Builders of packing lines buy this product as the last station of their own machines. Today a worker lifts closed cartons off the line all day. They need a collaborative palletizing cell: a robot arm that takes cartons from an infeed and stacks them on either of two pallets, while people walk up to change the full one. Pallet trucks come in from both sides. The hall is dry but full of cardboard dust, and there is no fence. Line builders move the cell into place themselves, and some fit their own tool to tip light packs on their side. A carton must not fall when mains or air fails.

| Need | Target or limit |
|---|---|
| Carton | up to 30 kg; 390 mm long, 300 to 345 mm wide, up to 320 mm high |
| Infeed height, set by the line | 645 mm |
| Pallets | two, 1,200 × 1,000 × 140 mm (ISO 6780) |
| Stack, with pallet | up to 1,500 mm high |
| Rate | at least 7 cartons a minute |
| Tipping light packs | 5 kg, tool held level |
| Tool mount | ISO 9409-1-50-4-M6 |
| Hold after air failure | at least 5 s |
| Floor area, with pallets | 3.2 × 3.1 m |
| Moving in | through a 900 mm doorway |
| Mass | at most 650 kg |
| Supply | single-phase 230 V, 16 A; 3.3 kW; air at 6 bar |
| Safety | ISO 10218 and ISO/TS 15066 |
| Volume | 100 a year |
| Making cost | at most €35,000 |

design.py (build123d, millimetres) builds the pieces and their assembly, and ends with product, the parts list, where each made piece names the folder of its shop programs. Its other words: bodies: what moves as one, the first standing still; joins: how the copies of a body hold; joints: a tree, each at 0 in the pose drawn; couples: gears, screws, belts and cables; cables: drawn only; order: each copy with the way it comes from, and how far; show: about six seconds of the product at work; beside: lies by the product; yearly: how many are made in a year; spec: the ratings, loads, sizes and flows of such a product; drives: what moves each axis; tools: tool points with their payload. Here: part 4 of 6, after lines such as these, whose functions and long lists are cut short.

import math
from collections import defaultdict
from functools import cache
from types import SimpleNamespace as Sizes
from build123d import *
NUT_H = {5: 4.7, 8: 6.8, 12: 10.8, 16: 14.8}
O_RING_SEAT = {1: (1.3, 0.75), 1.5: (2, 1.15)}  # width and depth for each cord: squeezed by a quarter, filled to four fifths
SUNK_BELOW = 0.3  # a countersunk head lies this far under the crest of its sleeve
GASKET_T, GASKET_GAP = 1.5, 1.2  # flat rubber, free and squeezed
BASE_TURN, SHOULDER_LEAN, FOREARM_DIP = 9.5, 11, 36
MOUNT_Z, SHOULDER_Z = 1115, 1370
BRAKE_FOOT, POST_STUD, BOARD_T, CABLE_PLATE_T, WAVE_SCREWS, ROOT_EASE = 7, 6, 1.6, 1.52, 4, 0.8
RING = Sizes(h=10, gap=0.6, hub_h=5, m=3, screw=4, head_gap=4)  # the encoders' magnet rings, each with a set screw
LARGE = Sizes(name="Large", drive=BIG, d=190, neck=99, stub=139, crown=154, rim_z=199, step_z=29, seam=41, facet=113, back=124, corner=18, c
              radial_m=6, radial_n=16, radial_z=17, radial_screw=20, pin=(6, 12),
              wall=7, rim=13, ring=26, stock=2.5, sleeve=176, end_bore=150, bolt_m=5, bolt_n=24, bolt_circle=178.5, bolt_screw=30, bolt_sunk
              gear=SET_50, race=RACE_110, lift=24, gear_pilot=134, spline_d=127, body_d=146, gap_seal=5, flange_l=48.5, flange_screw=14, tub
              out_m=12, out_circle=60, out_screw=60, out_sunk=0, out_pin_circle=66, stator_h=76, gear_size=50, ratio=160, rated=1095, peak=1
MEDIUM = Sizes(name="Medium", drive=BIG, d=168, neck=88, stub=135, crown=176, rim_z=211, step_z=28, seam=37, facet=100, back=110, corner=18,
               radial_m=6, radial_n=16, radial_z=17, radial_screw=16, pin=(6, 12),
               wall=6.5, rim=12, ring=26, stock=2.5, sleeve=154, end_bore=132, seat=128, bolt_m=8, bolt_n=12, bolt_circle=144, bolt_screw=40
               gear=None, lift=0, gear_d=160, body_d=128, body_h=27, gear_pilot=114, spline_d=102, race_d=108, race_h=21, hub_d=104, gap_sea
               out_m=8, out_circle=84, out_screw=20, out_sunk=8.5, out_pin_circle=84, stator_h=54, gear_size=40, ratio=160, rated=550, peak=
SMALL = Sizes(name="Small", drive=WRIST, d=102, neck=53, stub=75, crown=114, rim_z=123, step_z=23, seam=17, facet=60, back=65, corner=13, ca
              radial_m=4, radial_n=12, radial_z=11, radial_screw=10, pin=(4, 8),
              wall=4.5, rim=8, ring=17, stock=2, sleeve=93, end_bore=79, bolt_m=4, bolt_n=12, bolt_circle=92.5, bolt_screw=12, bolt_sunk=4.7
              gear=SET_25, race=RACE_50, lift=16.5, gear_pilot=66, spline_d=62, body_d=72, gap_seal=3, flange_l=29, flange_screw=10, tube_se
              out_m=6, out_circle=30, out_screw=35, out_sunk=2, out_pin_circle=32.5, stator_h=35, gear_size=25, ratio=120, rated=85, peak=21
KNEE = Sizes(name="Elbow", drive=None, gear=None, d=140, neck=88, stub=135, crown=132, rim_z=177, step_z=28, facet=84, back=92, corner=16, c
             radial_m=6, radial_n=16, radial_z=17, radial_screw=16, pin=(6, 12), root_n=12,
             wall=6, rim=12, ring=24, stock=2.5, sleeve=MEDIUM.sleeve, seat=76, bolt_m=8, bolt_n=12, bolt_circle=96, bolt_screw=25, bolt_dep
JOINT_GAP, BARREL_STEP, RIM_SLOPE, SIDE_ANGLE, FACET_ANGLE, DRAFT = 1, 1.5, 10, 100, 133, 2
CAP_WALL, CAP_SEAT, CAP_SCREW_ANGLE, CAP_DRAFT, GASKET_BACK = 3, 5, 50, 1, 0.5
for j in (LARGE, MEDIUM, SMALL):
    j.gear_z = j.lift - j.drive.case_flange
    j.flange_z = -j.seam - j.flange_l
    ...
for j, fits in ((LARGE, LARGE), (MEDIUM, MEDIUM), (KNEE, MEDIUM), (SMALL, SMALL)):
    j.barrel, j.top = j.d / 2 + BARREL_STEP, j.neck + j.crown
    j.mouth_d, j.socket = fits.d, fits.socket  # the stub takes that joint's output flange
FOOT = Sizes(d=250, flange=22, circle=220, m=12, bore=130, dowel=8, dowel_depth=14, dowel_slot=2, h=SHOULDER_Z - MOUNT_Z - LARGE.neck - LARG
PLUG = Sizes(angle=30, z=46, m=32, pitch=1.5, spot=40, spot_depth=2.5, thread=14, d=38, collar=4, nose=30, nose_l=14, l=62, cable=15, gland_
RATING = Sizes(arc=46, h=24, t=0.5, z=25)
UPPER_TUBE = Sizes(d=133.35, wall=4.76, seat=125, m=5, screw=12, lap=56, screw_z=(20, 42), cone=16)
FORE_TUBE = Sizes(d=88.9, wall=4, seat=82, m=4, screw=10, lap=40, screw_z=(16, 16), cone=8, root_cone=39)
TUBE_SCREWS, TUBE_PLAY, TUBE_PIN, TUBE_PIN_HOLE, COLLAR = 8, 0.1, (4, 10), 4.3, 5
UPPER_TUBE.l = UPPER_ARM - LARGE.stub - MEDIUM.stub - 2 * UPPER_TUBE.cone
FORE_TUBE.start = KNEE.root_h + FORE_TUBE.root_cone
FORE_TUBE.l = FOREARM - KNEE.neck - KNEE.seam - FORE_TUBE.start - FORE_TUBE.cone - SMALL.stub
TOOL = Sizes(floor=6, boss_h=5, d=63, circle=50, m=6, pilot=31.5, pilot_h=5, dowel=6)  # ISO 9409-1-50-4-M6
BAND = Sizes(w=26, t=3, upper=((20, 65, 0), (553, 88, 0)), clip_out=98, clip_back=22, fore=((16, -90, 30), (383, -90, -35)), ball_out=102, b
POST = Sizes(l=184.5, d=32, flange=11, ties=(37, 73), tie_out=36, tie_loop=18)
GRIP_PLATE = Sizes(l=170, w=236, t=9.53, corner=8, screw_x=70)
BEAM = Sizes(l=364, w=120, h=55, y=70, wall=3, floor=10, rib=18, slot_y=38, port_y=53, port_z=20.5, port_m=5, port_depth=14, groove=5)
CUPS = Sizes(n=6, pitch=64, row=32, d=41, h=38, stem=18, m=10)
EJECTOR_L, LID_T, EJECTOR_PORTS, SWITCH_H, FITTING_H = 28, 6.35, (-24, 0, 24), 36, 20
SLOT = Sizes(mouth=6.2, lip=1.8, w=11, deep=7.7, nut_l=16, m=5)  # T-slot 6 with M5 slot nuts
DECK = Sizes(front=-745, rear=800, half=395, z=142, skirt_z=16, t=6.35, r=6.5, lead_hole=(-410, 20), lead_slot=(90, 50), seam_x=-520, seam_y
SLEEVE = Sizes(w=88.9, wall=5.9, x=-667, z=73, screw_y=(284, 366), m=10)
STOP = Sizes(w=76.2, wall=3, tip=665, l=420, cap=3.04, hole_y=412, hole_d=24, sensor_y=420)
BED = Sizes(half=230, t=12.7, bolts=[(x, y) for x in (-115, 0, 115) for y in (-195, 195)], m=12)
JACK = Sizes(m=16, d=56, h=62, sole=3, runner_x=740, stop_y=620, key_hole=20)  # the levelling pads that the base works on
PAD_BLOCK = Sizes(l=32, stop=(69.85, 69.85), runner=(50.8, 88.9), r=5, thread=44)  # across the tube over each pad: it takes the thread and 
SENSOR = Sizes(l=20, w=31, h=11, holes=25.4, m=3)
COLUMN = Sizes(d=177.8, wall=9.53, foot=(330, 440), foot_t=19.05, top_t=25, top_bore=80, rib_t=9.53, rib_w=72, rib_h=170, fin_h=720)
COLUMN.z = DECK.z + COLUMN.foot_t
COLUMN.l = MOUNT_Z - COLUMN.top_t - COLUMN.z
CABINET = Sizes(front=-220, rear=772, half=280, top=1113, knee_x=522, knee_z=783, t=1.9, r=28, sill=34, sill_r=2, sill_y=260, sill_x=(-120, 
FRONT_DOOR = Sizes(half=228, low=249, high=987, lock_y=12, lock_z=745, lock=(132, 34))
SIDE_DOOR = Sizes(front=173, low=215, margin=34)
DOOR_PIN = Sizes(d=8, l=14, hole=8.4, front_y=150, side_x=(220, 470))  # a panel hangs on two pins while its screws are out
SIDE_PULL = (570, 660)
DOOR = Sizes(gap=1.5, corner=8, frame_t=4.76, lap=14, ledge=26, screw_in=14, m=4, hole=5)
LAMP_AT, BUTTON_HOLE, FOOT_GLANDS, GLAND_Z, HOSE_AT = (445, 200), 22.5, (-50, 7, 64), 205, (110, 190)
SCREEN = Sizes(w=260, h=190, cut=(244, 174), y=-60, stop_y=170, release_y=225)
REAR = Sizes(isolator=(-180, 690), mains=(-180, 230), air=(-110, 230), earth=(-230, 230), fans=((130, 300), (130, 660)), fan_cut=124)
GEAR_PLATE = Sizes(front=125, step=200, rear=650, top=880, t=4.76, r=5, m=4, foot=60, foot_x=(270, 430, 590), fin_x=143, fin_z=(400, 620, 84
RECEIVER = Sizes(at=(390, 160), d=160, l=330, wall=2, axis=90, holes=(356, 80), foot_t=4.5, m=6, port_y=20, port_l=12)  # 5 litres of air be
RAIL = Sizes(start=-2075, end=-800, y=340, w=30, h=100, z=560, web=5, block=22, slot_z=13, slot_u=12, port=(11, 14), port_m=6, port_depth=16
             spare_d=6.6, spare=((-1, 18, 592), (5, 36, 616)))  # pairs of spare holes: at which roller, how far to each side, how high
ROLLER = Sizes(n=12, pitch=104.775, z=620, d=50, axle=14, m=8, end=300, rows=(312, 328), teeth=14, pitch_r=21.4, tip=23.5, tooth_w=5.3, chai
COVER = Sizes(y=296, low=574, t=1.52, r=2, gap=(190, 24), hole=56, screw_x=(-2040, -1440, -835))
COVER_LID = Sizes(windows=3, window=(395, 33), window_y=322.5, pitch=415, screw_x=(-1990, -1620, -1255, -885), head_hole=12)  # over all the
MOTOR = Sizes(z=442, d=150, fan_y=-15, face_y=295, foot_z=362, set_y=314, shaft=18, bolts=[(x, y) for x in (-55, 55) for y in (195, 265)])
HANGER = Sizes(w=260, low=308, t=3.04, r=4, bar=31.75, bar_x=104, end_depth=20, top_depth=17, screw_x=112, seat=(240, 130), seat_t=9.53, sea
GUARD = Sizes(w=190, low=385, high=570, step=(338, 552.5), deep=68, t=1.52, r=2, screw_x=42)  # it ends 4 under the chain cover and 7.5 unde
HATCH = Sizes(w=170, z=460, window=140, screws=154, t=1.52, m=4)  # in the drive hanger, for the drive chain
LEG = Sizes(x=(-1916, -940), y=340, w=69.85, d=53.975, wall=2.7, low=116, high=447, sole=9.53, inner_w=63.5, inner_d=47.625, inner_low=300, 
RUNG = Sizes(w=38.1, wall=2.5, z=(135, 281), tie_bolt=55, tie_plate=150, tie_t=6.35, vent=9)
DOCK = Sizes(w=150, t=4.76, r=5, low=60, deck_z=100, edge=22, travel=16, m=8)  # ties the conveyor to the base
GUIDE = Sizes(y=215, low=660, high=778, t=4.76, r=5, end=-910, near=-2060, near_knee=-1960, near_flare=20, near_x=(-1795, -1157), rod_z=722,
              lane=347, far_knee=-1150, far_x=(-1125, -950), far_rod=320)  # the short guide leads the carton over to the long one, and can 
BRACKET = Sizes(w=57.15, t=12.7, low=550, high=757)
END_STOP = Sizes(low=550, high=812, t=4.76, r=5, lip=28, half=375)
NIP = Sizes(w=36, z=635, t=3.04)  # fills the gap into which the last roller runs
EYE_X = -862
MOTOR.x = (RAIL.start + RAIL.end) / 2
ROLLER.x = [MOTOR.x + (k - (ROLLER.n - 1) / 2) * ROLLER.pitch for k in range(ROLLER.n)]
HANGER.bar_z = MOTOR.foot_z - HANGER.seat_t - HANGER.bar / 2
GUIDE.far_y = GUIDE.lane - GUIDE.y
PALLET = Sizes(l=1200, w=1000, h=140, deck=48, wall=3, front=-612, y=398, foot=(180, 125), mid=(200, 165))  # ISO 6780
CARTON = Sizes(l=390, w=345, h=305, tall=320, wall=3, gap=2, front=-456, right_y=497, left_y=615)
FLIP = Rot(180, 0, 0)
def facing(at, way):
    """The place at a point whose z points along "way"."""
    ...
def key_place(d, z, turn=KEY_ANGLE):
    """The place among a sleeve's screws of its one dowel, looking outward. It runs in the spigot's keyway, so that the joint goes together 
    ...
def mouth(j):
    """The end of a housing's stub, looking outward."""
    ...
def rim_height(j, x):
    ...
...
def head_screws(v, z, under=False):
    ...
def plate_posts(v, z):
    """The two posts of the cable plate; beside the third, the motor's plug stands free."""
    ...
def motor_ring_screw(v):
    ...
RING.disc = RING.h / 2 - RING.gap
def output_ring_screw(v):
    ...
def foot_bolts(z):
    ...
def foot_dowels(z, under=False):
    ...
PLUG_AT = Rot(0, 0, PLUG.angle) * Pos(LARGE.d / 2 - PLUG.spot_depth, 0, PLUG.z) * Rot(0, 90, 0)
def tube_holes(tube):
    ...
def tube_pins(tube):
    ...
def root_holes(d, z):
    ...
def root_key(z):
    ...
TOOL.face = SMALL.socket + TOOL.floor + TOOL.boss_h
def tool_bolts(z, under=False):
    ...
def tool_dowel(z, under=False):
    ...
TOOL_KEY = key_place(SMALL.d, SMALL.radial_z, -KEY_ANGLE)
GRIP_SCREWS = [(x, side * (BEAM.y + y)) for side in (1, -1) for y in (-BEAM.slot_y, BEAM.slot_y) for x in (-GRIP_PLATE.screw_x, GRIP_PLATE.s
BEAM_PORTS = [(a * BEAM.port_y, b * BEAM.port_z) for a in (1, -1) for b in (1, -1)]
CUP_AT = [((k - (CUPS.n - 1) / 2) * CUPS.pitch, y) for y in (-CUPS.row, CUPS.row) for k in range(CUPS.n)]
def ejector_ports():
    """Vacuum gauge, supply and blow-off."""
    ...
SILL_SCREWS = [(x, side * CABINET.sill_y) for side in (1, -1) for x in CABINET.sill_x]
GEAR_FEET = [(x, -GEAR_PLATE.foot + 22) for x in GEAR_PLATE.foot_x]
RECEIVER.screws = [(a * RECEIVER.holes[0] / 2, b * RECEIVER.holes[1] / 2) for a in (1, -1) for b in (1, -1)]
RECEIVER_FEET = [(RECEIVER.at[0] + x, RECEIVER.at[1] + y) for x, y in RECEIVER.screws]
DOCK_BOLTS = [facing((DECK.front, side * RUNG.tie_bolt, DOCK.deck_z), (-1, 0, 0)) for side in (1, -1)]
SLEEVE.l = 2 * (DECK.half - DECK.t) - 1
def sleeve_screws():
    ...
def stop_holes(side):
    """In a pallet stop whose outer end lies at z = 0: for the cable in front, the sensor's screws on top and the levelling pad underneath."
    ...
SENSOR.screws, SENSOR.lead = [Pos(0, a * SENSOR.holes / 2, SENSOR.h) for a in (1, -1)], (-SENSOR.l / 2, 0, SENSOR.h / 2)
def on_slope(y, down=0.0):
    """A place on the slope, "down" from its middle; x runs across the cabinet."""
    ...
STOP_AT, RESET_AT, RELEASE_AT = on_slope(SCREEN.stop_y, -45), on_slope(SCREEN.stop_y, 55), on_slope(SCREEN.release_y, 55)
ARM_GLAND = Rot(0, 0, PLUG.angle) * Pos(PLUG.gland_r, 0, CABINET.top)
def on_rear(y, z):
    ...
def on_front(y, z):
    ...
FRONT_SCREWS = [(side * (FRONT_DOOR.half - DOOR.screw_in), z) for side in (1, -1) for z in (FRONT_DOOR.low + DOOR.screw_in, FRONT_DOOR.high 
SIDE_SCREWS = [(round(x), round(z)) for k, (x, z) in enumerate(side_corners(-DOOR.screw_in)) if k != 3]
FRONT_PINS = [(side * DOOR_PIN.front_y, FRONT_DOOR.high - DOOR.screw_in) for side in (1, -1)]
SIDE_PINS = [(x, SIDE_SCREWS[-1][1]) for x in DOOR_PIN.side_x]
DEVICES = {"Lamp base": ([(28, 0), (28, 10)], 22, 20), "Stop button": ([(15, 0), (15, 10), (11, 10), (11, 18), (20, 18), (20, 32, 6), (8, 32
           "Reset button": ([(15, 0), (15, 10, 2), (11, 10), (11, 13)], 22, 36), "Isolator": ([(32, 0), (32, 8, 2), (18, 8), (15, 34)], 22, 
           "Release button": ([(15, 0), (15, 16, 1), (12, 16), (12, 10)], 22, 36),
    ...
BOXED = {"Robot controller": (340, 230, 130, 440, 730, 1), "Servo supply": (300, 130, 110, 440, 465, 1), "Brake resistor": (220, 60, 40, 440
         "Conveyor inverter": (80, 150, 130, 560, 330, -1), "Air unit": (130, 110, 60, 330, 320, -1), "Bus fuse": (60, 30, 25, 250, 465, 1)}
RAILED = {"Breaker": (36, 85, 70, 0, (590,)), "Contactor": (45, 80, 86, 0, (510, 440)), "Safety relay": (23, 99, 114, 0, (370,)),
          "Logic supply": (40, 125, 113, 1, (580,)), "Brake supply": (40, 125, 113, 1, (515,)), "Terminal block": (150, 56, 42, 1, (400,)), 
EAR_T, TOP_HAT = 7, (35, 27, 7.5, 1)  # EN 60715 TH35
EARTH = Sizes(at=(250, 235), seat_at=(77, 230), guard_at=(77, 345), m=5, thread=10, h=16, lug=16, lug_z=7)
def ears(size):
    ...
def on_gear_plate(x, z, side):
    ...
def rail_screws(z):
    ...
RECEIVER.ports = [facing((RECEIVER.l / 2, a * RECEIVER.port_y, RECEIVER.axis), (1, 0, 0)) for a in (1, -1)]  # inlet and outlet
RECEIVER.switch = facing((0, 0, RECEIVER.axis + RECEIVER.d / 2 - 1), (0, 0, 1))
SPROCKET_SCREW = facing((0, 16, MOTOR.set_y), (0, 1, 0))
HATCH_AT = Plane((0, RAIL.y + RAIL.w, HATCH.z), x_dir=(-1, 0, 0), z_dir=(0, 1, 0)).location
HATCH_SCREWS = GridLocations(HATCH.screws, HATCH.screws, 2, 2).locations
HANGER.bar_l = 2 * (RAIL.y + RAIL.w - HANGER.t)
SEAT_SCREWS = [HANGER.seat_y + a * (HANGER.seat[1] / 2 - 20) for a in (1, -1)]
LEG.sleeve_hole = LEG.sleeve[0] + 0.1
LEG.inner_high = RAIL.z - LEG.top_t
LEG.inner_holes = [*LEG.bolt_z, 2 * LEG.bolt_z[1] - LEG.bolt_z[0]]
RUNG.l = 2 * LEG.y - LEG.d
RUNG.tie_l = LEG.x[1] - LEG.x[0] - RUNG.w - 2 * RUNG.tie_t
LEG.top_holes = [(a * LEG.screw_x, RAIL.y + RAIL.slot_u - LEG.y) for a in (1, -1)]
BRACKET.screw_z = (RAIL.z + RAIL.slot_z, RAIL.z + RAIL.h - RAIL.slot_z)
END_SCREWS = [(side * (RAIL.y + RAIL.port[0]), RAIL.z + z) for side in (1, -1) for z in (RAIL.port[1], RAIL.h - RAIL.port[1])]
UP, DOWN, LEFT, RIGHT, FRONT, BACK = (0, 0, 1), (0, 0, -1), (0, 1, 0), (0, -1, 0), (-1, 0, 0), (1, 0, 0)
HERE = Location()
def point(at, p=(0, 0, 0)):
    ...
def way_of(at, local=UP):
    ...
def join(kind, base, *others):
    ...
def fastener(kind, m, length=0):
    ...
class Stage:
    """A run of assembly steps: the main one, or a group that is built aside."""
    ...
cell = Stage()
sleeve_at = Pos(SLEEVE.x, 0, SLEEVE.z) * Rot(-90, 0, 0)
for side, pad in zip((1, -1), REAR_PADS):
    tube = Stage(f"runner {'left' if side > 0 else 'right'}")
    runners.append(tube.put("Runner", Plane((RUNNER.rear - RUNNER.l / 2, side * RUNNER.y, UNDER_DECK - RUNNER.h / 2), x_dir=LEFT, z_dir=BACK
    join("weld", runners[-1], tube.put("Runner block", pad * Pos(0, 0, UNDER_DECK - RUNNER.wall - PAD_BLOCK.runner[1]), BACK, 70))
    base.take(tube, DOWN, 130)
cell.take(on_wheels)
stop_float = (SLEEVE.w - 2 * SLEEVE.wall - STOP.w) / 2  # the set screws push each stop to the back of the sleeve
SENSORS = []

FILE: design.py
for side, hand in ((1, "left"), (-1, "right")):
    at, pad = Pos(SLEEVE.x + stop_float, side * (STOP.tip - STOP.cap), SLEEVE.z) * Rot(-90 * side, 0, 0), Pos(SLEEVE.x + stop_float, side * JACK.stop_y, 0)
    stop, outrigger = Stage(f"pallet stop {hand}"), Stage(f"outrigger {hand}")
    stop_copy = stop.put(f"Pallet stop {hand}", at)
    block = pad * Pos(0, 0, SLEEVE.z + STOP.w / 2 - STOP.wall - PAD_BLOCK.stop[1]) * Rot(0, 0, 90)  # welded to all four walls before the cap goes on
    join("weld", stop_copy, stop.put("Stop block", block, (0, side, 0), 70), stop.put("Stop cap", at, (0, side, 0), 10))
    outrigger.take(stop)
    outrigger.unit([("Levelling pad", "frame", pad), ("Pad sole", "frame", pad)], DOWN, JACK.h)
    join("snap", stop_copy, *outrigger.fit("Stop grommet", [at * stop_holes(side).lead * Pos(0, 0, -STOP.wall)], 15))
    cell.take(outrigger, (0, side, 0), STOP.l)
    SENSORS.append(Pos(SLEEVE.x + stop_float + 20, side * STOP.sensor_y, SLEEVE.z + STOP.w / 2))
    cell.put("Sensor", SENSORS[-1], UP, 40)
    cell.screw("Cap screw", SENSOR.m, 16, [SENSORS[-1] * p for p in SENSOR.screws])
cell.fit(fastener("Set screw", SLEEVE.m, 20), [sleeve_at * at * Pos(0, 0, 20 - SLEEVE.wall - 2 * stop_float) for at in sleeve_screws()], 50)

# ---------------------------------------------------------------- pedestal and electrical gear
pedestal = Stage("pedestal")
column_foot = pedestal.put("Column foot", Pos(0, 0, DECK.z))
column = pedestal.put("Column", Pos(0, 0, COLUMN.z), UP, 20)
on_column = Pos(COLUMN.d / 2, COLUMN.rib_t / 2, COLUMN.z) * Rot(90, 0, 0)

ribs = [pedestal.put("Column rib" if turn else "Column fin", Rot(0, 0, turn) * on_column, way_of(Rot(0, 0, turn), (1, 0, 1)), 100) for turn in (0, 90, 180, 270)]
join("weld", column_foot, column, *ribs)
join("weld", column, *ribs, column_top := pedestal.put("Column top", Pos(0, 0, MOUNT_Z - COLUMN.top_t), UP, 20))
cell.take(pedestal, UP, 20)
cell.screw("Bolt", BED.m, 40, [Pos(x, y, COLUMN.z) for x, y in BED.bolts])

gear, GEAR = Stage("electrical gear"), {}
gear.put("Gear plate")
for name, size in BOXED.items():
    GEAR[name] = on_gear_plate(*size[3:])
    gear.put(name, GEAR[name], (0, size[5], 0), 20)
    gear.screw("Cap screw", GEAR_PLATE.m, 12, [GEAR[name] * Pos(x, y, EAR_T) for x, y in ears(size)])
hats = []
for z in GEAR_PLATE.rail_z:
    hats.append(gear.put("Top-hat rail", on_gear_plate(GEAR_PLATE.rail_x, z, -1), RIGHT, 20))
    gear.screw("Button screw", GEAR_PLATE.m, 6, [at * Pos(0, 0, TOP_HAT[3]) for at in rail_screws(z)])
for name, (*_, rail, xs) in RAILED.items():
    for k, x in enumerate(xs):
        GEAR[name + " 2" * k] = on_gear_plate(x, GEAR_PLATE.rail_z[rail], -1)
        join("snap", hats[rail], gear.put(name, GEAR[name + " 2" * k], RIGHT, 20))
STUDS = [on_gear_plate(*EARTH.at, -1), *[Pos(MOTOR.x + x, y, z) * FLIP for (x, y), z in ((EARTH.seat_at, MOTOR.foot_z - HANGER.seat_t), (EARTH.guard_at, GUARD.low))],
         on_rear(*REAR.earth) * Pos(0, 0, -CABINET.t) * FLIP]
gear.fit("Earth stud", STUDS[:1], 15)
gear.fit(fastener("Nut", EARTH.m), [STUDS[0] * FLIP * Pos(0, 0, GEAR_PLATE.t)], 10)
cell.take(gear, RIGHT, 300)
cell.screw("Cap screw", 6, 12, [Pos(x, y, DECK.z + GEAR_PLATE.t) for x, y in GEAR_FEET])
cell.screw("Cap screw", 6, 12, [on_gear_plate(GEAR_PLATE.fin_x, z, -1) for z in GEAR_PLATE.fin_z])
RECEIVER_AT = Pos(*RECEIVER.at, DECK.z)
cell.put("Air receiver", RECEIVER_AT, LEFT, 300)
cell.screw("Cap screw", RECEIVER.m, 10, [Pos(x, y, DECK.z + RECEIVER.foot_t) for x, y in RECEIVER_FEET])


# ---------------------------------------------------------------- cabinet: frames spot welded, sides TIG welded and ground
def on_side(side, inward):
    """For a flat piece drawn in x and z, whose z = 0 (its top on the left) lies so far under the side's outside."""
    return Pos(0, side * (CABINET.half - inward), 0) * Rot(90, 0, 0)


cabinet = Stage("cabinet")
wrap = cabinet.put("Cabinet wrap")
join("weld", wrap, cabinet.put("Front frame", on_front(0, 0) * Pos(0, 0, -CABINET.t - DOOR.frame_t), BACK, 30))
for side, name in ((-1, "right"), (1, "left")):
    wall = Stage(f"cabinet side {name}")
    sheet = wall.put(f"Cabinet side {name}")
    join("weld", sheet, wall.put("Side frame", on_side(side, CABINET.t + DOOR.frame_t * (side < 0)), (0, -side, 0), 50))
    cabinet.take(wall, (0, side, 0), 50)
    join("weld", wrap, sheet)
cell.take(cabinet, UP, 1000)
for x, y in SILL_SCREWS:  # what is fitted inside comes in through the nearest door opening
    inward = (0, -math.copysign(100, y), 0)
    cell.put(fastener("Button screw", 6, 10), Pos(x, y, DECK.z + CABINET.t), path=[(0, 0, 250), inward, (-200, 0, 0)] if x < SIDE_DOOR.front else [(0, 0, 150), (0, y, 0)])

LAMPS = [Pos(LAMP_AT[0], side * LAMP_AT[1], CABINET.top) for side in (1, -1)]
PANEL_AT = on_slope(SCREEN.y)
GLANDS, HOSE_GLAND = [on_front(y, GLAND_Z) for y in FOOT_GLANDS], Pos(*HOSE_AT, CABINET.top)
OUT_LEFT, OUT_RIGHT = (0, 500, 0), (0, -500, 0)
for piece, at, way_out in (("Lamp base", LAMPS[0], [OUT_LEFT]), ("Lamp base", LAMPS[1], [OUT_RIGHT]), ("Stop button", STOP_AT, [OUT_LEFT]), ("Reset button", RESET_AT, [OUT_LEFT]),
                           ("Release button", RELEASE_AT, [OUT_LEFT]), ("Isolator", on_rear(*REAR.isolator), [OUT_RIGHT]), ("Mains inlet", on_rear(*REAR.mains), [(0, 0, 100), OUT_RIGHT]),
                           ("Air inlet", on_rear(*REAR.air), [(0, 0, 100), OUT_RIGHT]), ("Hose gland", HOSE_GLAND, [(150, 0, 0), OUT_LEFT]),
                           ("Arm gland", ARM_GLAND, [(50, 0, 0), OUT_LEFT]),
                           *[("Cable gland", at, [(0, 0, 150), (-200, 0, 0)]) for at in GLANDS]):
    cell.unit([(piece, "frame", at), *[("Lamp dome", "frame", at * Pos(0, 0, 10))] * (piece == "Lamp base")], way_of(at), 45)
    inward = [(30 if piece == "Cable gland" else 100) * c for c in way_of(at, DOWN)]
    cell.put(f"Lock nut M{DEVICES[piece][1]}", at * Pos(0, 0, -CABINET.t) * FLIP, path=[inward, *way_out])
cell.put("Earth stud", STUDS[3], path=[(-100, 0, 0), (0, 0, 100), OUT_RIGHT])
cell.fit(fastener("Nut", EARTH.m), [on_rear(*REAR.earth)], 15)
join("snap", wrap, *cell.fit("Touch panel", [PANEL_AT], 45), *cell.fit("Filter fan", [on_rear(*REAR.fans[0])], 65), *cell.fit("Outlet filter", [on_rear(*REAR.fans[1])], 30))


def hang_door(name, piece, at, way, pins, screws, pull):
    """A screwed panel with its pins and its pull; pins, screws and pull are places on its outside."""
    door = Stage(name)
    panel = door.put(piece, at)
    join("weld", panel, *door.fit("Door pin", [p * Pos(0, 0, -CABINET.t) * FLIP for p in pins], 10))
    cell.take(door, way, DOOR_PIN.l + 5)
    cell.screw("Button screw", DOOR.m, 8, screws)
    join("snap", panel, *cell.fit("Door handle", [pull], 25))


hang_door("front door", "Front door", on_front(0, 0) * Pos(0, 0, -CABINET.t), FRONT, *[[on_front(0, 0) * Pos(*p) for p in row] for row in (FRONT_PINS, FRONT_SCREWS)],
          on_front(FRONT_DOOR.lock_y, FRONT_DOOR.lock_z))
for side, name in ((1, "left"), (-1, "right")):
    pins, screws, (pull,) = [[Plane((x, side * CABINET.half, z), x_dir=BACK, z_dir=(0, side, 0)).location for x, z in row] for row in (SIDE_PINS, SIDE_SCREWS, [SIDE_PULL])]
    hang_door(f"side door {name}", "Side door", on_side(side, CABINET.t * (side < 0)), (0, side, 0), pins, screws, pull)

# ---------------------------------------------------------------- arm
# The screws of the red caps go in dry: thread locker would crack them
JOINTS, COUPLES, DRIVES, AXES = [], [], [], {}


def hinge(name, on, moves, at, **more):
    JOINTS.append({"name": name, "type": "hinge", "on": on, "moves": moves, "at": point(at), "axis": way_of(at), **more})


def close_cap(stage, j, at, body):
    on_rim = Pos(0, 0, rim_height(j, 0)) * Rot(0, -RIM_SLOPE, 0) * Pos(0, 0, (GASKET_GAP - GASKET_T) / 2)  # squeezed by a fifth
    stage.put(f"{j.name} cap gasket", at * on_rim, way_of(at), j.crown, body)
    stage.put(f"{j.name} cap", at, way_of(at), j.crown, body)
    stage.fit(fastener("Cap screw", j.cap_m, cap_screw_length(j)), [at * Pos(x, y, rim_height(j, x) + CAP_SEAT) for x, y in cap_screws(j)], j.crown, body)


def press_dowel(stage, size, at, into, body, out=None):
    """A dowel that stands on the face "at" by half its length, or by "out"."""
    d, length = size
    join("press", into, stage.put(fastener("Dowel", d, length), at * Pos(0, 0, (length / 2 if out is None else out) - length), way_of(at), length + 2, body))


def press_key(stage, j, at, sleeve, body):
    """The dowel of a sleeve lies just under its outside, and stands into its bore."""
    press_dowel(stage, j.pin, at, sleeve, body, -SUNK_BELOW)


def joint_module(name, j, at, out, own, far, proximal, turned, limit=360):
    """One joint: its housing stands at "at" on the body "own", its output at "out" on the body "far". proximal: the housing is on the base's side."""
    v, up, down, spin = j.drive, way_of(at), way_of(at, DOWN), f"{name} rotor"
    size, drive, on, squeezed = j.name, v.name, at * Pos(0, 0, j.lift), O_RING_SEAT[v.cord][1] / 2

    case = Stage(f"{name} case")
    case_copy = case.put(f"{size} drive case", on, body=own)
    if not j.gear:  # one dowel clocks both the housing and the unit
        press_dowel(case, (j.dowel[0], j.dowel[1] + v.case_flange), on * case_dowel(j, 0)[0], case_copy, own, j.dowel[1] / 2)
    join("press", case_copy, case.put(f"{drive} shaft seal", on * Pos(0, 0, v.recess_z + 1 + v.seal[2]) * FLIP, up, v.cup_h, own))  # open toward the gear's grease
    join("glue", case_copy, case.put(f"{drive} lead bush", on * lead_notch(j), up, v.cup_h - j.notch_z + 2, own))

    core = Stage(f"{name} drive")
    reducer = core.unit([(f"{size} reducer", own, at), (f"{size} flexspline", far, out), (f"{size} wave generator", spin, on)])
    join("press", reducer[2], core.put(f"{drive} inner seal", on * Pos(0, 0, v.inner_seal_z) * FLIP, up, 20, spin))
    shaft = core.put(f"{drive} motor shaft", on, up, 20, spin)
    core.screw("Cap screw", v.wave_m, v.wave_screw, [on * p for p in wave_places(v, v.wave_z + v.flange_h)], spin)
    core.put(f"{size} O-ring", at * Pos(0, 0, j.gear_z + squeezed), up, 10, own)
    core.take(case, up, v.shaft_end + j.seam)  # a fitting sleeve on the shaft guards the seal's lip, and leaves through the empty bearing seat
    front = core.unit([(f"Bearing {v.front_name} {ring}", body, on * Pos(0, 0, v.front_z)) for ring, body in (("outer", own), ("inner", spin))], up, v.shaft_end)
    join("glue", case_copy, front[0])
    join("snap", shaft, core.put(f"{drive} retaining ring", on * Pos(0, 0, v.clip_z), up, v.shaft_end, spin))  # spread over a cone, and pushed down by a sleeve
    join("glue", case_copy, stator_copy := core.put(f"{size} stator", on * Pos(0, 0, v.stator_z), up, v.shaft_end, own))
    if j.gear:
        bell_group = Stage(f"{name} bell")
        bell_copy = bell_group.put(f"{size} bell", at, body=own)
        press_dowel(bell_group, j.dowel, at * case_dowel(j, 0)[0], bell_copy, own)
        press_dowel(bell_group, j.gear.dowel, at * spline_dowel(j, spline_z(j))[0], bell_copy, own, j.gear.h + spline_dowel_end(j))
        core.put(f"{size} O-ring", at * Pos(0, 0, spline_z(j) - squeezed), down, 10, own)
        core.take(bell_group, down, j.gear.length + 20)
        core.fit(fastener("Cap screw", j.gear.m, j.gear.screw), [on * p for p in spline_screws(j, case_back(j))], v.cup_h + j.gear.screw, own)
    join("glue", shaft, rotor_copy := core.put(f"{size} rotor", on * Pos(0, 0, v.rotor_z), up, v.shaft_end, spin))
    plate = core.put(f"{drive} bearing plate", on, up, 60, own)
    rear = core.unit([(f"Bearing {v.rear_name} {ring}", body, on * Pos(0, 0, v.rear_z)) for ring, body in (("outer", own), ("inner", spin))], up, 60)
    join("glue", plate, rear[0])
    join("press", shaft, front[1], rear[1])
    core.unit([(f"{size} brake", own, on * Pos(0, 0, v.brake_z)), (f"{size} brake disc", spin, on * Pos(0, 0, v.brake_z))], up, 50)
    core.screw("Cap screw", v.m, v.plate_screw, [on * p for p in plate_screws(v, v.brake_z + BRAKE_FOOT)], own)
    core.put(f"{drive} motor encoder ring", on * Pos(0, 0, v.ring_z), up, 15, spin)
    core.fit(fastener("Set screw", RING.m, RING.screw), [on * Pos(0, 0, v.ring_z) * motor_ring_screw(v)], v.ring_d / 2, spin)

    carrier = Stage(f"{name} carrier")
    carrier_copy = carrier.put(f"{drive} board carrier", on, body=own)
    carrier.put(f"{drive} read head", on * Pos(0, 0, v.head_z), down, v.leg_h, own)
    carrier.fit(fastener("Cap screw", RING.m, 6), [on * p for p in head_screws(v, v.head_z, True)], v.leg_h, own)
    pads = [on * Pos(-v.sockets.motor[0] + side * v.pad_pitch / 2, 0, v.deck_top) for side in (1, -1)]
    join("glue", carrier_copy, *carrier.put_all(f"{drive} thermal pad", pads, up, 10, own))

    flange = Stage(f"{name} flange")
    flange_copy = flange.put(f"{size} output flange", out, body=far)
    press_dowel(flange, j.dowel, out * out_dowel(j, j.hub_z)[0], flange_copy, far)

    module = Stage(f"{name} module")
    press_key(module, j, at * mouth(j) * key_place(j.mouth_d, -j.radial_z), module.put(f"{size} housing", at, body=own), own)
    module.take(core, down, j.lift + v.head_z)
    module.screw("Cap screw", j.bolt_m, j.bolt_screw, [at * p for p in bolt_places(j, j.bolt_sunk - (j.race.bell if j.gear else j.seam - JOINT_GAP))], own)
    if j.gear:  # the gap seal is open toward the grease, and the bell's body enters it from the back
        b, band = j.race, Stage(f"{name} band")
        join("press", band.put(f"{size} bearing band", out, body=far), band.put(f"{size} gap seal", out * Pos(0, 0, band_top(j) - 1) * FLIP, up, 12, far))
        module.take(band, down, j.flange_l)
        module.unit([(f"Bearing {b.name} {ring}", body, at * Pos(0, 0, b.z - b.size[2])) for ring, body in (("outer", far), ("inner", own))], down, b.size[2] + 5)
        clamp_z = b.z - b.size[2] - b.clamp_t
        module.put(f"{size} bearing clamp", at * Pos(0, 0, clamp_z), down, 10, own)
        module.screw(*b.clamp, [at * p for p in clamp_screws(j, clamp_z + clamp_sunk(j))], own)
        module.take(flange, down, j.flange_l + 10)
        module.screw("Cap screw", b.band_m, b.band_screw, [out * p for p in band_screws(j, j.flange_z + b.rebate, True)], far)
    else:
        join("press", flange_copy, flange.put(f"{size} gap seal", out * Pos(0, 0, -j.seam - 1) * FLIP, up, 12, far))
        module.take(flange, down, j.flange_l + 10)
    join("glue", flange_copy, reducer[1])  # anaerobic flange sealant on the hub's face, round the screws, keeps the grease in
    module.screw("Cap screw", j.out_m, j.out_screw, [out * p for p in out_places(j, j.flange_z + j.out_sunk)], far)
    join("glue", flange_copy, tube := module.put(f"{size} wire tube", out * Pos(0, 0, j.tube_z), up, j.tube_l, far))
    ring_at = on * Pos(0, 0, v.shaft_end + RING.gap)
    module.put(f"{drive} output encoder ring", ring_at, up, 90, far)
    module.screw("Set screw", RING.m, RING.screw, [ring_at * output_ring_screw(v)], far)
    module.take(carrier, up, 100)
    module.screw("Cap screw", v.m, v.leg_h + BRAKE_FOOT - 1, [on * p for p in leg_screws(v, v.ledge_z)], own)
    top = module.unit([(f"Bearing {v.top_name} {ring}", body, on * Pos(0, 0, v.deck_top - v.top[2])) for ring, body in (("outer", own), ("inner", far))], up, 60)
    join("glue", carrier_copy, top[0])
    join("press", tube, top[1], module.put(f"{drive} tube bush", on * Pos(0, 0, v.tube_top), up, 10, far))
    module.fit(f"Standoff M{v.m}x{v.posts[0]}", [on * p for p in post_places(v, v.ledge_z)], 80, own)
    module.put(f"{drive} drive board", on * Pos(0, 0, v.board_z), up, 60, own)
    module.screw("Cap screw", v.m, 2 * v.m, [on * post_places(v, v.board_z + BOARD_T)[1]], own)
    module.fit(f"Standoff M{v.m}x{v.posts[1]}", [on * p for p in plate_posts(v, v.board_z + BOARD_T)], 60, own)
    join("snap", module.put(f"{drive} cable plate", on * Pos(0, 0, v.tie_z), up, 40, own), module.put(f"{drive} grommet", on * Pos(0, 0, v.tie_z), up, 10, own))
    module.screw("Cap screw", v.m, 2 * v.m, [on * p for p in plate_posts(v, v.tie_z + CABLE_PLATE_T)], own)

    # Each range is the joint's own and counts from the pose as drawn, in which the joint is "turned" from its zero. In the cell the controller
    #   keeps J2 clear of the cabinet, and the other joints within what the hose allows
    hinge(name, *((own, far) if proximal else (far, own)), at, range=[-limit - turned, limit - turned])
    hinge(spin, own, spin, at)
    COUPLES.append({"follows": spin, "drive": name, "ratio": -j.ratio if proximal else j.ratio, "between": [reducer[2], reducer[1]], "unit": True})
    DRIVES.append({"joint": name, "by": [stator_copy, rotor_copy], "rated": j.rated, "peak": j.peak, "speed": j.speed, "brake": True})
    AXES[name] = Sizes(j=j, at=at, on=on, own=own, far=far)
    return module


def pin_down(stage, at, spigot, body):
    """A pull dowel through a tube, pressed into the spigot inside it, clocks it while the glue sets."""
    join("press", spigot, *stage.fit("Pull dowel {}x{}".format(*TUBE_PIN), [at * Pos(0, 0, -SUNK_BELOW)], TUBE_PIN[1] + 2, body))


def radial_screws(stage, j, at, length, body):
    """"at" is the mouth of the sleeve, looking outward. The screws' cones carry the joint's torque: 1.1 kN each at J2's peak."""
    stage.screw("Sunk screw", j.radial_m, length, [at * p * Pos(0, 0, -SUNK_BELOW) for p in sleeve_holes(j, -j.radial_z)], body)


def housing_on(j, out, before):
    """The place of a housing whose stub sits on the output flange of the joint before, at "out"."""
    return out * Pos(0, 0, -before.seam) * mouth(j).inverse()


def link_group(name, tube, at, body, root, head, head_turn, bands):
    """A tube that starts at "at", with its two bonded, dowelled and screwed ends and its hose bands."""
    group, along = Stage(name), way_of(at)
    pipe = group.put(f"{name.capitalize()} tube", at, body=body)
    ends = (root, (head, at * Pos(0, 0, tube.l + tube.cone) * head_turn))
    holes = [at * p * Pos(0, 0, -SUNK_BELOW) for p in tube_holes(tube)]
    pins = [at * p for p in tube_pins(tube)]
    join("glue", pipe, root_copy := group.put(*ends[0], way_of(at, DOWN), tube.lap + 5, body))
    pin_down(group, pins[0], root_copy, body)
    group.screw("Sunk screw", tube.m, tube.screw, holes[:TUBE_SCREWS], body)
    band, holder, reach, stations = bands
    for z, turn, swivel in stations:
        band_at = at * Rot(0, 0, turn) * Pos(0, 0, z)
        join("clamp", pipe, group.put(band, band_at, along, tube.l - z + 50, body))
        group.put(holder, band_at * Pos(reach, 0, 0) * Rot(swivel, 0, 0), way_of(band_at, BACK), 10, body)
    join("glue", pipe, head_copy := group.put(*ends[1], along, tube.lap + 5, body))
    pin_down(group, pins[1], head_copy, body)
    group.screw("Sunk screw", tube.m, tube.screw, holes[TUBE_SCREWS:], body)
    return group


FOOT_MOUTH = Pos(0, 0, MOUNT_Z + FOOT.h)
J1_OUT = FOOT_MOUTH * Pos(0, 0, LARGE.seam)
J1 = J1_OUT * Rot(0, 0, 90 + BASE_TURN)
J2_OUT = J1 * mouth(LARGE) * Pos(0, 0, LARGE.seam)
J2 = J2_OUT * Rot(0, 0, 180 - SHOULDER_LEAN)
UPPER = J2 * mouth(LARGE) * Pos(0, 0, UPPER_TUBE.cone)
J3 = UPPER * Pos(0, 0, UPPER_TUBE.l + UPPER_TUBE.cone) * FLIP * mouth(MEDIUM).inverse()
ELBOW_BEND = 90 - SHOULDER_LEAN + FOREARM_DIP
J3_OUT = J3 * Rot(0, 0, 180 - ELBOW_BEND)
ELBOW = housing_on(KNEE, J3_OUT, MEDIUM)
FORE_ROOT = ELBOW * Pos(0, 0, -KNEE.seam) * FLIP
FORE = FORE_ROOT * Pos(0, 0, FORE_TUBE.start)
J4 = FORE * Pos(0, 0, FORE_TUBE.l + FORE_TUBE.cone) * FLIP * mouth(SMALL).inverse()
J4_OUT = J4 * Rot(0, 0, 180 - FOREARM_DIP)
J5 = housing_on(SMALL, J4_OUT, SMALL)
J5_OUT = J5 * Rot(0, 0, 90)
J6 = housing_on(SMALL, J5_OUT, SMALL)
TOOL_AT = J6 * Pos(0, 0, -SMALL.seam) * FLIP

join("press", column_top, *cell.put_all(fastener("Dowel", FOOT.dowel, 24), [Pos(0, 0, MOUNT_Z) * at for at in foot_dowels(-12)], UP, 15))
FOOT_AT, foot = Pos(0, 0, MOUNT_Z), Stage("foot")
foot_copy = foot.put("Foot", FOOT_AT)
press_key(foot, LARGE, FOOT_MOUTH * key_place(LARGE.d, -LARGE.radial_z), foot_copy, "frame")
foot.fit("Base socket", [FOOT_AT * PLUG_AT], PLUG.thread + 5)
join("glue", foot_copy, foot.put("Rating plate", Pos(0, 0, MOUNT_Z + RATING.z) * Rot(0, 0, -90 - RATING.arc / 2), RIGHT, 40))
cell.take(foot, UP, 20)
cell.screw("Cap screw", FOOT.m, 40, [FOOT_AT * at for at in foot_bolts(FOOT.flange)])
cell.take(joint_module("J1", LARGE, J1, J1_OUT, "shoulder", "frame", False, BASE_TURN), UP, 70)
radial_screws(cell, LARGE, FOOT_MOUTH, LARGE.flange_screw, "frame")
cell.take(joint_module("J2", LARGE, J2, J2_OUT, "upper arm", "shoulder", False, -SHOULDER_LEAN), way_of(J2), 70)
radial_screws(cell, LARGE, J1 * mouth(LARGE), LARGE.flange_screw, "shoulder")
cell.take(link_group("upper arm", UPPER_TUBE, UPPER, "upper arm", ("Upper arm root", J2 * mouth(LARGE)), "Upper arm head", FLIP,
                     ("Upper arm band", "Hose clip", BAND.clip_out, BAND.upper)), way_of(UPPER), 50)
radial_screws(cell, LARGE, J2 * mouth(LARGE), LARGE.radial_screw, "upper arm")
cell.take(joint_module("J3", MEDIUM, J3, J3_OUT, "upper arm", "forearm", True, -ELBOW_BEND, 160), way_of(UPPER), 50)
radial_screws(cell, MEDIUM, J3 * mouth(MEDIUM), MEDIUM.radial_screw, "upper arm")

elbow = Stage("elbow")
press_dowel(elbow, KNEE.dowel, ELBOW * case_dowel(KNEE, 0)[0], elbow.put("Elbow spacer", ELBOW, body="forearm"), "forearm")
press_key(elbow, KNEE, ELBOW * mouth(KNEE) * key_place(KNEE.mouth_d, -KNEE.radial_z), elbow.put("Elbow housing", ELBOW, way_of(ELBOW), 20, "forearm"), "forearm")
elbow.fit(fastener("Cap screw", KNEE.bolt_m, KNEE.bolt_screw), [ELBOW * at for at in bolt_places(KNEE, -KNEE.floor)], 90, "forearm")
cell.take(elbow, way_of(J3, DOWN), 50)
radial_screws(cell, KNEE, ELBOW * mouth(KNEE), MEDIUM.flange_screw, "forearm")
forearm = link_group("forearm", FORE_TUBE, FORE, "forearm", ("Forearm root", FORE_ROOT), "Forearm head", FLIP, ("Forearm band", "Hose ball", BAND.ball_out, BAND.fore))
press_key(forearm, KNEE, FORE_ROOT * root_key(KNEE.radial_z), "Forearm root-1", "forearm")
cell.take(forearm, way_of(FORE), 50)
cell.screw("Sunk screw", KNEE.radial_m, KNEE.radial_screw, [FORE_ROOT * at * Pos(0, 0, -SUNK_BELOW) for at in root_holes(KNEE.d, KNEE.radial_z)], "forearm")
cell.take(joint_module("J4", SMALL, J4, J4_OUT, "forearm", "wrist 1", True, -FOREARM_DIP), way_of(FORE), 40)
radial_screws(cell, SMALL, J4 * mouth(SMALL), SMALL.radial_screw, "forearm")
cell.take(joint_module("J5", SMALL, J5, J5_OUT, "wrist 1", "wrist 2", True, 90), way_of(J4, DOWN), 40)
radial_screws(cell, SMALL, J5 * mouth(SMALL), SMALL.flange_screw, "wrist 1")
cell.take(joint_module("J6", SMALL, J6, J6, "wrist 2", "tool", True, 0), way_of(J5, DOWN), 40)
radial_screws(cell, SMALL, J6 * mouth(SMALL), SMALL.flange_screw, "wrist 2")
tool = Stage("tool flange")
tool_flange = tool.put("Tool flange", TOOL_AT, body="tool")
press_key(tool, SMALL, TOOL_AT * TOOL_KEY, tool_flange, "tool")
cell.take(tool, DOWN, 40)
radial_screws(cell, SMALL, TOOL_AT * FLIP, SMALL.flange_screw, "tool")
BASE_PLUG = FOOT_AT * PLUG_AT * Pos(0, 0, PLUG.collar)
cell.fit("Base plug", [BASE_PLUG], PLUG.nose_l + 5)
for axis in AXES.values():
    close_cap(cell, axis.j, axis.at, axis.own)
close_cap(cell, KNEE, ELBOW, "forearm")

# ---------------------------------------------------------------- gripper
POST_AT = TOOL_AT * Pos(0, 0, TOOL.face)
GRIP = POST_AT * Pos(0, 0, POST.l) * FLIP
pinned_post = Stage("gripper post")
post = pinned_post.put("Gripper post", POST_AT, body="tool")
press_dowel(pinned_post, (TOOL.dowel, 16), POST_AT * tool_dowel(0, True), post, "tool", 7)
cell.take(pinned_post, DOWN, 20)
for at in tool_bolts(POST.flange):
    cell.put(fastener("Cap screw", TOOL.m, 20), POST_AT * at, body="tool", path=[(0, 0, -50), [300 * c for c in way_of(POST_AT * at, BACK)]])
TIES = [POST_AT * Rot(0, 0, -150) * Pos(0, 0, z) for z in POST.ties]
join("tie", post, *[cell.put("Hose tie", at, body="tool", in_place="tied") for at in TIES])

gripper, AIR_PORTS, GAUGE_PORTS = Stage("gripper"), [], []
join("press", gripper.put("Gripper plate", GRIP * Pos(0, 0, -GRIP_PLATE.t), body="tool"), gripper.put(fastener("Dowel", TOOL.dowel, 16), GRIP * tool_dowel(-9), UP, 20, "tool"))
for side in (-1, 1):
    beam, at = Stage(f"beam {'right' if side < 0 else 'left'}"), GRIP * Pos(0, side * BEAM.y, -GRIP_PLATE.t - BEAM.h / 2)
    beam.put("Gripper beam", at, body="tool")
    beam.put_all("Slot nut M5", [GRIP * Pos(x, y, -GRIP_PLATE.t) for x, y in GRIP_SCREWS if y * side > 0], way_of(at, BACK), BEAM.l, "tool")
    for end, piece, thick, length in ((1, "Beam lid", LID_T, 16), (-1, "Ejector head", EJECTOR_L - 6, 35)):
        face = at * Plane((end * BEAM.l / 2, 0, 0), x_dir=(0, end, 0), z_dir=(end, 0, 0)).location
        beam.put("Beam gasket", face * Pos(0, 0, (GASKET_GAP - GASKET_T) / 2), way_of(face), 10, "tool")  # squeezed by a fifth
        face = face * Pos(0, 0, GASKET_GAP)
        beam.put(piece, face, way_of(face), 10, "tool")
        beam.screw("Cap screw", BEAM.port_m, length, [face * Pos(*p, thick) for p in BEAM_PORTS], "tool")
    gauge, supply, blow_off = [face * p for p in ejector_ports()]
    beam.fit("Air fitting", [supply, blow_off], 12, "tool")
    beam.fit("Vacuum switch", [gauge], 12, "tool")  # each beam is a chamber of its own, and the arm lifts only when both hold
    AIR_PORTS += [supply, blow_off]
    GAUGE_PORTS.append(gauge)
    stems = beam.put_all("Cup stem", [at * Pos(x, y, -BEAM.h / 2) for x, y in CUP_AT], DOWN, 12, "tool")
    for stem, cup in zip(stems, beam.put_all("Suction cup", [at * Pos(x, y, -BEAM.h / 2 - CUPS.stem) for x, y in CUP_AT], DOWN, 15, "tool")):
        join("snap", stem, cup)
    gripper.take(beam, DOWN, 20)
gripper.screw("Cap screw", SLOT.m, 16, [GRIP * Pos(x, y, 0) for x, y in GRIP_SCREWS], "tool")
cell.take(gripper, DOWN, 30)
for at in tool_bolts(POST.flange):
    cell.put(fastener("Cap screw", TOOL.m, 20), GRIP * at, body="tool", path=[(0, 0, 50), [300 * c for c in way_of(GRIP * at, BACK)]])
CUP_LIPS = point(GRIP, (0, 0, -GRIP_PLATE.t - BEAM.h - CUPS.stem - CUPS.h))


# ---------------------------------------------------------------- conveyor
# It stands on its own feet, and the dock link holds it in register with the base
def across(x, z):
    """z runs across the conveyor to the left, y up."""
    return Plane((x, 0, z), x_dir=FRONT, z_dir=LEFT).location


def at_side(x, side):
    """For what is drawn on the left side, at x = 0."""
    return Pos(x, 0, 0) * Rot(0, 0, 0 if side > 0 else 180)

for k, x in enumerate(LEG.x):
    stand = Stage(f"stand {k + 1}")
    rungs = [stand.put("Lower rung", across(x, RUNG.z[0]))]
    join("weld", rungs[0], *stand.put_all("Rung sleeve", [facing((x - RUNG.w / 2, a * RUNG.tie_bolt, RUNG.z[0]), BACK) for a in (1, -1)], FRONT, 50))
    legs = [stand.put("Outer leg", Pos(x, side * LEG.y, 0), (0, side, 0), 20) for side in (1, -1)]
    rungs.append(stand.put("Upper rung", across(x, RUNG.z[1]), FRONT, 70))
    for leg, side in zip(legs, (1, -1)):
        sole = Stage(f"sole {k + 1} {'left' if side > 0 else 'right'}")
        join("weld", sole_copy := sole.put("Leg sole", Pos(x, side * LEG.y, LEG.low - LEG.sole)), sole.put("Weld nut M16", Pos(x, side * LEG.y, LEG.low), UP, 10))
        stand.take(sole, DOWN, 30)
        join("weld", leg, *rungs, sole_copy)
    footed = Stage(f"stand {k + 1} on feet")
    footed.take(stand)
    for side in (1, -1):
        foot = Stage(f"foot {k + 1} {'left' if side > 0 else 'right'}")
        foot.put("Levelling foot", Pos(x, side * LEG.y, 0))
        foot.put(fastener("Nut", 16), Pos(x, side * LEG.y, LEG.low - LEG.sole - NUT_H[16]), UP, 80)
        footed.take(foot, DOWN, 60)
        inner = Stage(f"inner leg {k + 1} {'left' if side > 0 else 'right'}")
        join("weld", inner.put("Inner leg", Pos(x, side * LEG.y, 0)), inner.put("Leg head", at_side(x, side) * Pos(0, LEG.y, LEG.inner_high), UP, 10),
             *inner.put_all("Leg sleeve", [facing((x - LEG.inner_w / 2, side * LEG.y, z), BACK) for z in LEG.inner_holes], FRONT, 70))
        footed.take(inner, UP, 160)
    bolts = [facing((x - LEG.w / 2, side * LEG.y, z), FRONT) for side in (1, -1) for z in LEG.bolt_z]
    footed.screw("Bolt", 8, 80, bolts)
    footed.fit(fastener("Nut", 8), [at * Pos(0, 0, -LEG.w) * FLIP for at in bolts], 15)
    cell.take(footed, UP, 700)
tie = Stage("tie")
tie_copy = tie.put("Tie", facing((sum(LEG.x) / 2, 0, RUNG.z[0]), BACK))
TIE_ENDS = [Plane((x + end * RUNG.w / 2, 0, RUNG.z[0]), x_dir=LEFT, z_dir=(end, 0, 0)).location for x, end in zip(LEG.x, (1, -1))]
join("weld", tie_copy, *[tie.put("Tie plate", at, way_of(at, DOWN), 10) for at in TIE_ENDS])
cell.take(tie, UP, 80)
cell.put("Dock link", HERE, UP, 120)
for at, link, length in zip(TIE_ENDS, (0, DOCK.t), (55, 60)):
    for a in (1, -1):
        cell.put(fastener("Bolt", 8, length), at * Pos(a * RUNG.tie_bolt, 0, -RUNG.w - link) * FLIP, path=[[(length + 2) * c for c in way_of(at, DOWN)], (0, 0, 100)])
    cell.fit(fastener("Nut", 8), [at * Pos(a * RUNG.tie_bolt, 0, RUNG.tie_t) for a in (1, -1)], 15)
for at in DOCK_BOLTS:
    cell.put(fastener("Bolt", DOCK.m, 16), at * Pos(0, 0, DOCK.t), path=[(-20, 0, 0), (0, 0, 100)])

GUIDES = {1: ("Short guide", GUIDE.far_x, GUIDE.far_y, "Long guide stud"), -1: ("Long guide", GUIDE.near_x, GUIDE.y, "Guide stud")}
EYE_AT = Pos(EYE_X, -RAIL.y - RAIL.slot_u, RAIL.z + RAIL.h) * Rot(0, 0, 90)


def rail_slots(side):
    """The screws' places on a rail's faces: under it for legs and hanger, outside for the brackets, on top for the cover and its lid."""
    y, slot = side * (RAIL.y + RAIL.slot_u), lambda at, way: Plane(at, x_dir=BACK, z_dir=way).location
    return Sizes(legs=[slot((x + a * LEG.screw_x, y, RAIL.z), DOWN) for x in LEG.x for a in (1, -1)],
                 hanger=[slot((MOTOR.x + a * HANGER.screw_x, y, RAIL.z), DOWN) for a in (1, -1)],
                 brackets=[slot((x, side * (RAIL.y + RAIL.w), z), (0, side, 0)) for x in GUIDES[side][1] for z in BRACKET.screw_z],
                 cover=[slot((x, y, RAIL.z + RAIL.h), UP) for x in COVER.screw_x if side > 0],
                 lid=[slot((x, y, RAIL.z + RAIL.h), UP) for x in COVER_LID.screw_x if side > 0])


def fit_rail(side):
    rail, slots = Stage(f"rail {'left' if side > 0 else 'right'}"), rail_slots(side)
    rail.put("Conveyor rail", at_side(RAIL.start if side > 0 else RAIL.end, side) * Pos(0, RAIL.y, RAIL.z))
    rail.put_all("Slot nut M5", slots.legs + slots.hanger + slots.brackets + slots.cover + slots.lid, FRONT, RAIL.end - RAIL.start + 20)
    if side < 0:
        rail.put_all("Slot nut M3", [EYE_AT * p * Pos(0, 0, -SENSOR.h) * Rot(0, 0, 90) for p in SENSOR.screws], BACK, 100)
    cell.take(rail, (0, side, 0), 60)
    cell.screw("Cap screw", SLOT.m, 12, [at * Pos(0, 0, LEG.top_t) for at in slots.legs])


def axle_screws(side):
    cell.screw("Button screw", ROLLER.m, 16, [facing((x, side * (RAIL.y + RAIL.web), ROLLER.z), (0, side, 0)) for x in ROLLER.x])


fit_rail(1)
rollers = []
for k, x in enumerate(ROLLER.x):
    rollers.append(cell.unit([("Roller axle", "frame", across(x, ROLLER.z)), ("Roller", f"roller {k + 1}", across(x, ROLLER.z))], UP, 80)[1])
    hinge(f"roller {k + 1}", "frame", f"roller {k + 1}", across(x, ROLLER.z))
axle_screws(1)
MIDDLE = ROLLER.n // 2 - 1  # the drive chain takes this roller and the next; short loops pass the drive outward
for k in range(ROLLER.n - 1):
    if k != MIDDLE:
        loop = cell.put("Roller chain", across(ROLLER.x[k] + ROLLER.pitch / 2, ROLLER.z) * Pos(0, 0, ROLLER.rows[k % 2]), in_place="wound")
        driven, driver = (k, k + 1) if k < MIDDLE else (k + 1, k)
        COUPLES.append({"follows": f"roller {driven + 1}", "drive": f"roller {driver + 1}", "between": [rollers[driver], rollers[driven]], "belt": loop})
cover = Stage("chain cover")
join("weld", cover.put("Chain cover"), cover.put("Cover end", Plane.YZ.offset(RAIL.start).location, FRONT, 10))
cell.take(cover, RIGHT, 750)
cell.screw("Button screw", SLOT.m, 8, [at * Pos(0, 0, COVER.t) for at in rail_slots(1).cover])
fit_rail(-1)
axle_screws(-1)

MOTOR_AT, cradle = across(MOTOR.x, MOTOR.z), Stage("conveyor drive")
cradle.put("Motor seat", Pos(MOTOR.x, 0, MOTOR.foot_z - HANGER.seat_t))
cradle.put_all("Motor bar", [Pos(MOTOR.x + a * HANGER.bar_x, 0, HANGER.bar_z) for a in (1, -1)], DOWN, 10)
cradle.screw("Cap screw", 8, 25, [Pos(MOTOR.x + a * HANGER.bar_x, y, MOTOR.foot_z) for a in (1, -1) for y in SEAT_SCREWS])
cradle.fit("Earth stud", STUDS[1:2], 15)
gearmotor = cradle.unit([("Gearmotor", "frame", MOTOR_AT), ("Gearmotor shaft", "conveyor", MOTOR_AT)], UP, 30)
cradle.screw("Bolt", 8, 20, [Pos(MOTOR.x + x, y, MOTOR.foot_z + 10) for x, y in MOTOR.bolts])
cradle.put("Chain guard", Pos(MOTOR.x, 0, 0), LEFT, 60)
cradle.screw("Button screw", 6, 10, [facing((MOTOR.x + a * GUARD.screw_x, MOTOR.face_y + GUARD.t, MOTOR.z), LEFT) for a in (1, -1)])
cradle.fit("Earth stud", STUDS[2:3], 15)
cradle.fit(fastener("Nut", EARTH.m), [STUDS[2] * FLIP * Pos(0, 0, GUARD.t)], 200)
sprocket = cradle.put("Motor sprocket", MOTOR_AT, LEFT, 60, "conveyor")
cradle.screw("Set screw", 5, 6, [MOTOR_AT * SPROCKET_SCREW * Pos(0, 0, -1)], "conveyor")
for side in (1, -1):
    cradle.put("Drive hanger" if side > 0 else "Motor hanger", at_side(MOTOR.x, side), (0, side, 0), 50)
    cradle.screw("Bolt", 8, 20, [facing((MOTOR.x + a * HANGER.bar_x, side * (RAIL.y + RAIL.w), HANGER.bar_z), (0, side, 0)) for a in (1, -1)])
cell.take(cradle)
cell.steps[-1]["path"] = [[0, 0, -40], [0, -900, 0]]
for side in (1, -1):
    for at, a in zip(rail_slots(side).hanger, (1, -1)):
        cell.put(fastener("Cap screw", SLOT.m, 10), at * Pos(0, 0, HANGER.t), path=[(0, 0, -40), (60 * a, 0, 0), (0, 200 * side, 0)])
DRIVE_CHAIN = [(0, 0), (ROLLER.pitch / 2, ROLLER.z - MOTOR.z), (-ROLLER.pitch / 2, ROLLER.z - MOTOR.z)]
# The drive chain is laid over the rollers' sprockets through the cover's window, and closed and tensioned through the hanger's
loop = cell.put("Drive chain", MOTOR_AT * Pos(0, 0, ROLLER.rows[MIDDLE % 2]), in_place="wound")
cell.put("Cover lid", Pos(0, 0, RAIL.z + RAIL.h + COVER.t), UP, 20)
cell.screw("Button screw", SLOT.m, 10, [at * Pos(0, 0, 2 * COVER.t) for at in rail_slots(1).lid])
cell.put("Hanger lid", Pos(MOTOR.x, 0, 0) * HATCH_AT, LEFT, 20)
cell.screw("Button screw", HATCH.m, 6, [Pos(MOTOR.x, 0, 0) * HATCH_AT * at * Pos(0, 0, HATCH.t) for at in HATCH_SCREWS])
hinge("conveyor", "frame", "conveyor", MOTOR_AT)
COUPLES += [{"follows": f"roller {k + 1}", "drive": "conveyor", "between": [sprocket, rollers[k]], "belt": loop} for k in (MIDDLE, MIDDLE + 1)]
DRIVES.append({"joint": "conveyor", "by": gearmotor, "rated": 30, "peak": 50, "speed": 690})

for side, (piece, xs, y, stud) in GUIDES.items():
    fence = Stage(piece.lower())
    sheet = fence.put(piece)
    studs = [facing((x, side * (y + GUIDE.t), GUIDE.rod_z), (0, side, 0)) for x in xs]
    join("weld", sheet, *fence.fit(stud, studs, 10))
    reach = RAIL.y + RAIL.w - y - GUIDE.t
    fence.fit(fastener("Nut", GUIDE.m), [at * Pos(0, 0, reach - NUT_H[GUIDE.m]) for at in studs], 100)
    cell.put_all("Guide bracket", [at_side(x, side) * Pos(0, RAIL.y + RAIL.w, 0) for x in xs], (0, side, 0), 20)
    cell.screw("Button screw", SLOT.m, 18, [at * Pos(0, 0, BRACKET.t) for at in rail_slots(side).brackets])
    cell.take(fence, (0, -side, 0), 100)
    cell.fit(fastener("Nut", GUIDE.m), [at * Pos(0, 0, reach + BRACKET.t) for at in studs], 80)
end = Stage("end stop")
join("weld", end.put("End stop"), end.put("Nip guard", Pos(RAIL.end, 0, NIP.z), FRONT, 10))
cell.take(end, UP, 300)
cell.screw("Button screw", RAIL.port_m, 16, [facing((RAIL.end + END_STOP.t, y, z), BACK) for y, z in END_SCREWS])
cell.put("Sensor", EYE_AT, UP, 20)
cell.screw("Cap screw", SENSOR.m, 16, [EYE_AT * p for p in SENSOR.screws])

# ---------------------------------------------------------------- the work: two pallets and their cartons
# The pattern starts about 100 or more out from the pallet's edge at the base. The controller lays no carton within 480 of J1, where J2's cap swings out to 441
PROPS = []
for side, piece, h, start, stacks in ((-1, "Carton", CARTON.h, CARTON.right_y, [[1, 1], [1, 1], [2, 2]]), (1, "Tall carton", CARTON.tall, CARTON.left_y, [[2, 2], [3, 2], [2, 2]])):
    PROPS.append(pallet := cell.put("Pallet", Pos(PALLET.front + PALLET.l / 2, side * (PALLET.y + PALLET.w / 2), 0), (0, side, 0), 100))
    for row, heights in enumerate(stacks):
        for column_k, layers in enumerate(heights):
            x = CARTON.front + row * (CARTON.w + CARTON.gap) + CARTON.w / 2
            y = side * (start + column_k * (CARTON.l + CARTON.gap) + CARTON.l / 2)
            below = pallet
            for layer in range(layers):
                join("rests", below, below := cell.put(piece, Pos(x, y, PALLET.h + layer * h) * Rot(0, 0, 90), UP, 1000))
                PROPS.append(below)
PICK = Pos(RAIL.end - CARTON.l / 2, GUIDE.lane / 2 - GUIDE.y, ROLLER.z + ROLLER.d / 2)
cell.put("Carton", PICK, UP, 200)

# ================================================================ cables
CABLES = []
BEND = 3.5  # radius of a cable's bends, in diameters
BLACK, GREY_LEAD, ORANGE, BLUE, GREEN_YELLOW, AIR = "black rubber", "#8a8d90 rubber", "#e07020 rubber", "#2a5fc4 rubber", "#9fc22a rubber", "#d9dde0 plastic"
CORES = ("#c4231b rubber", BLACK, BLUE)  # 48 V, 0 V, and the CAN pair with the safe 48 V
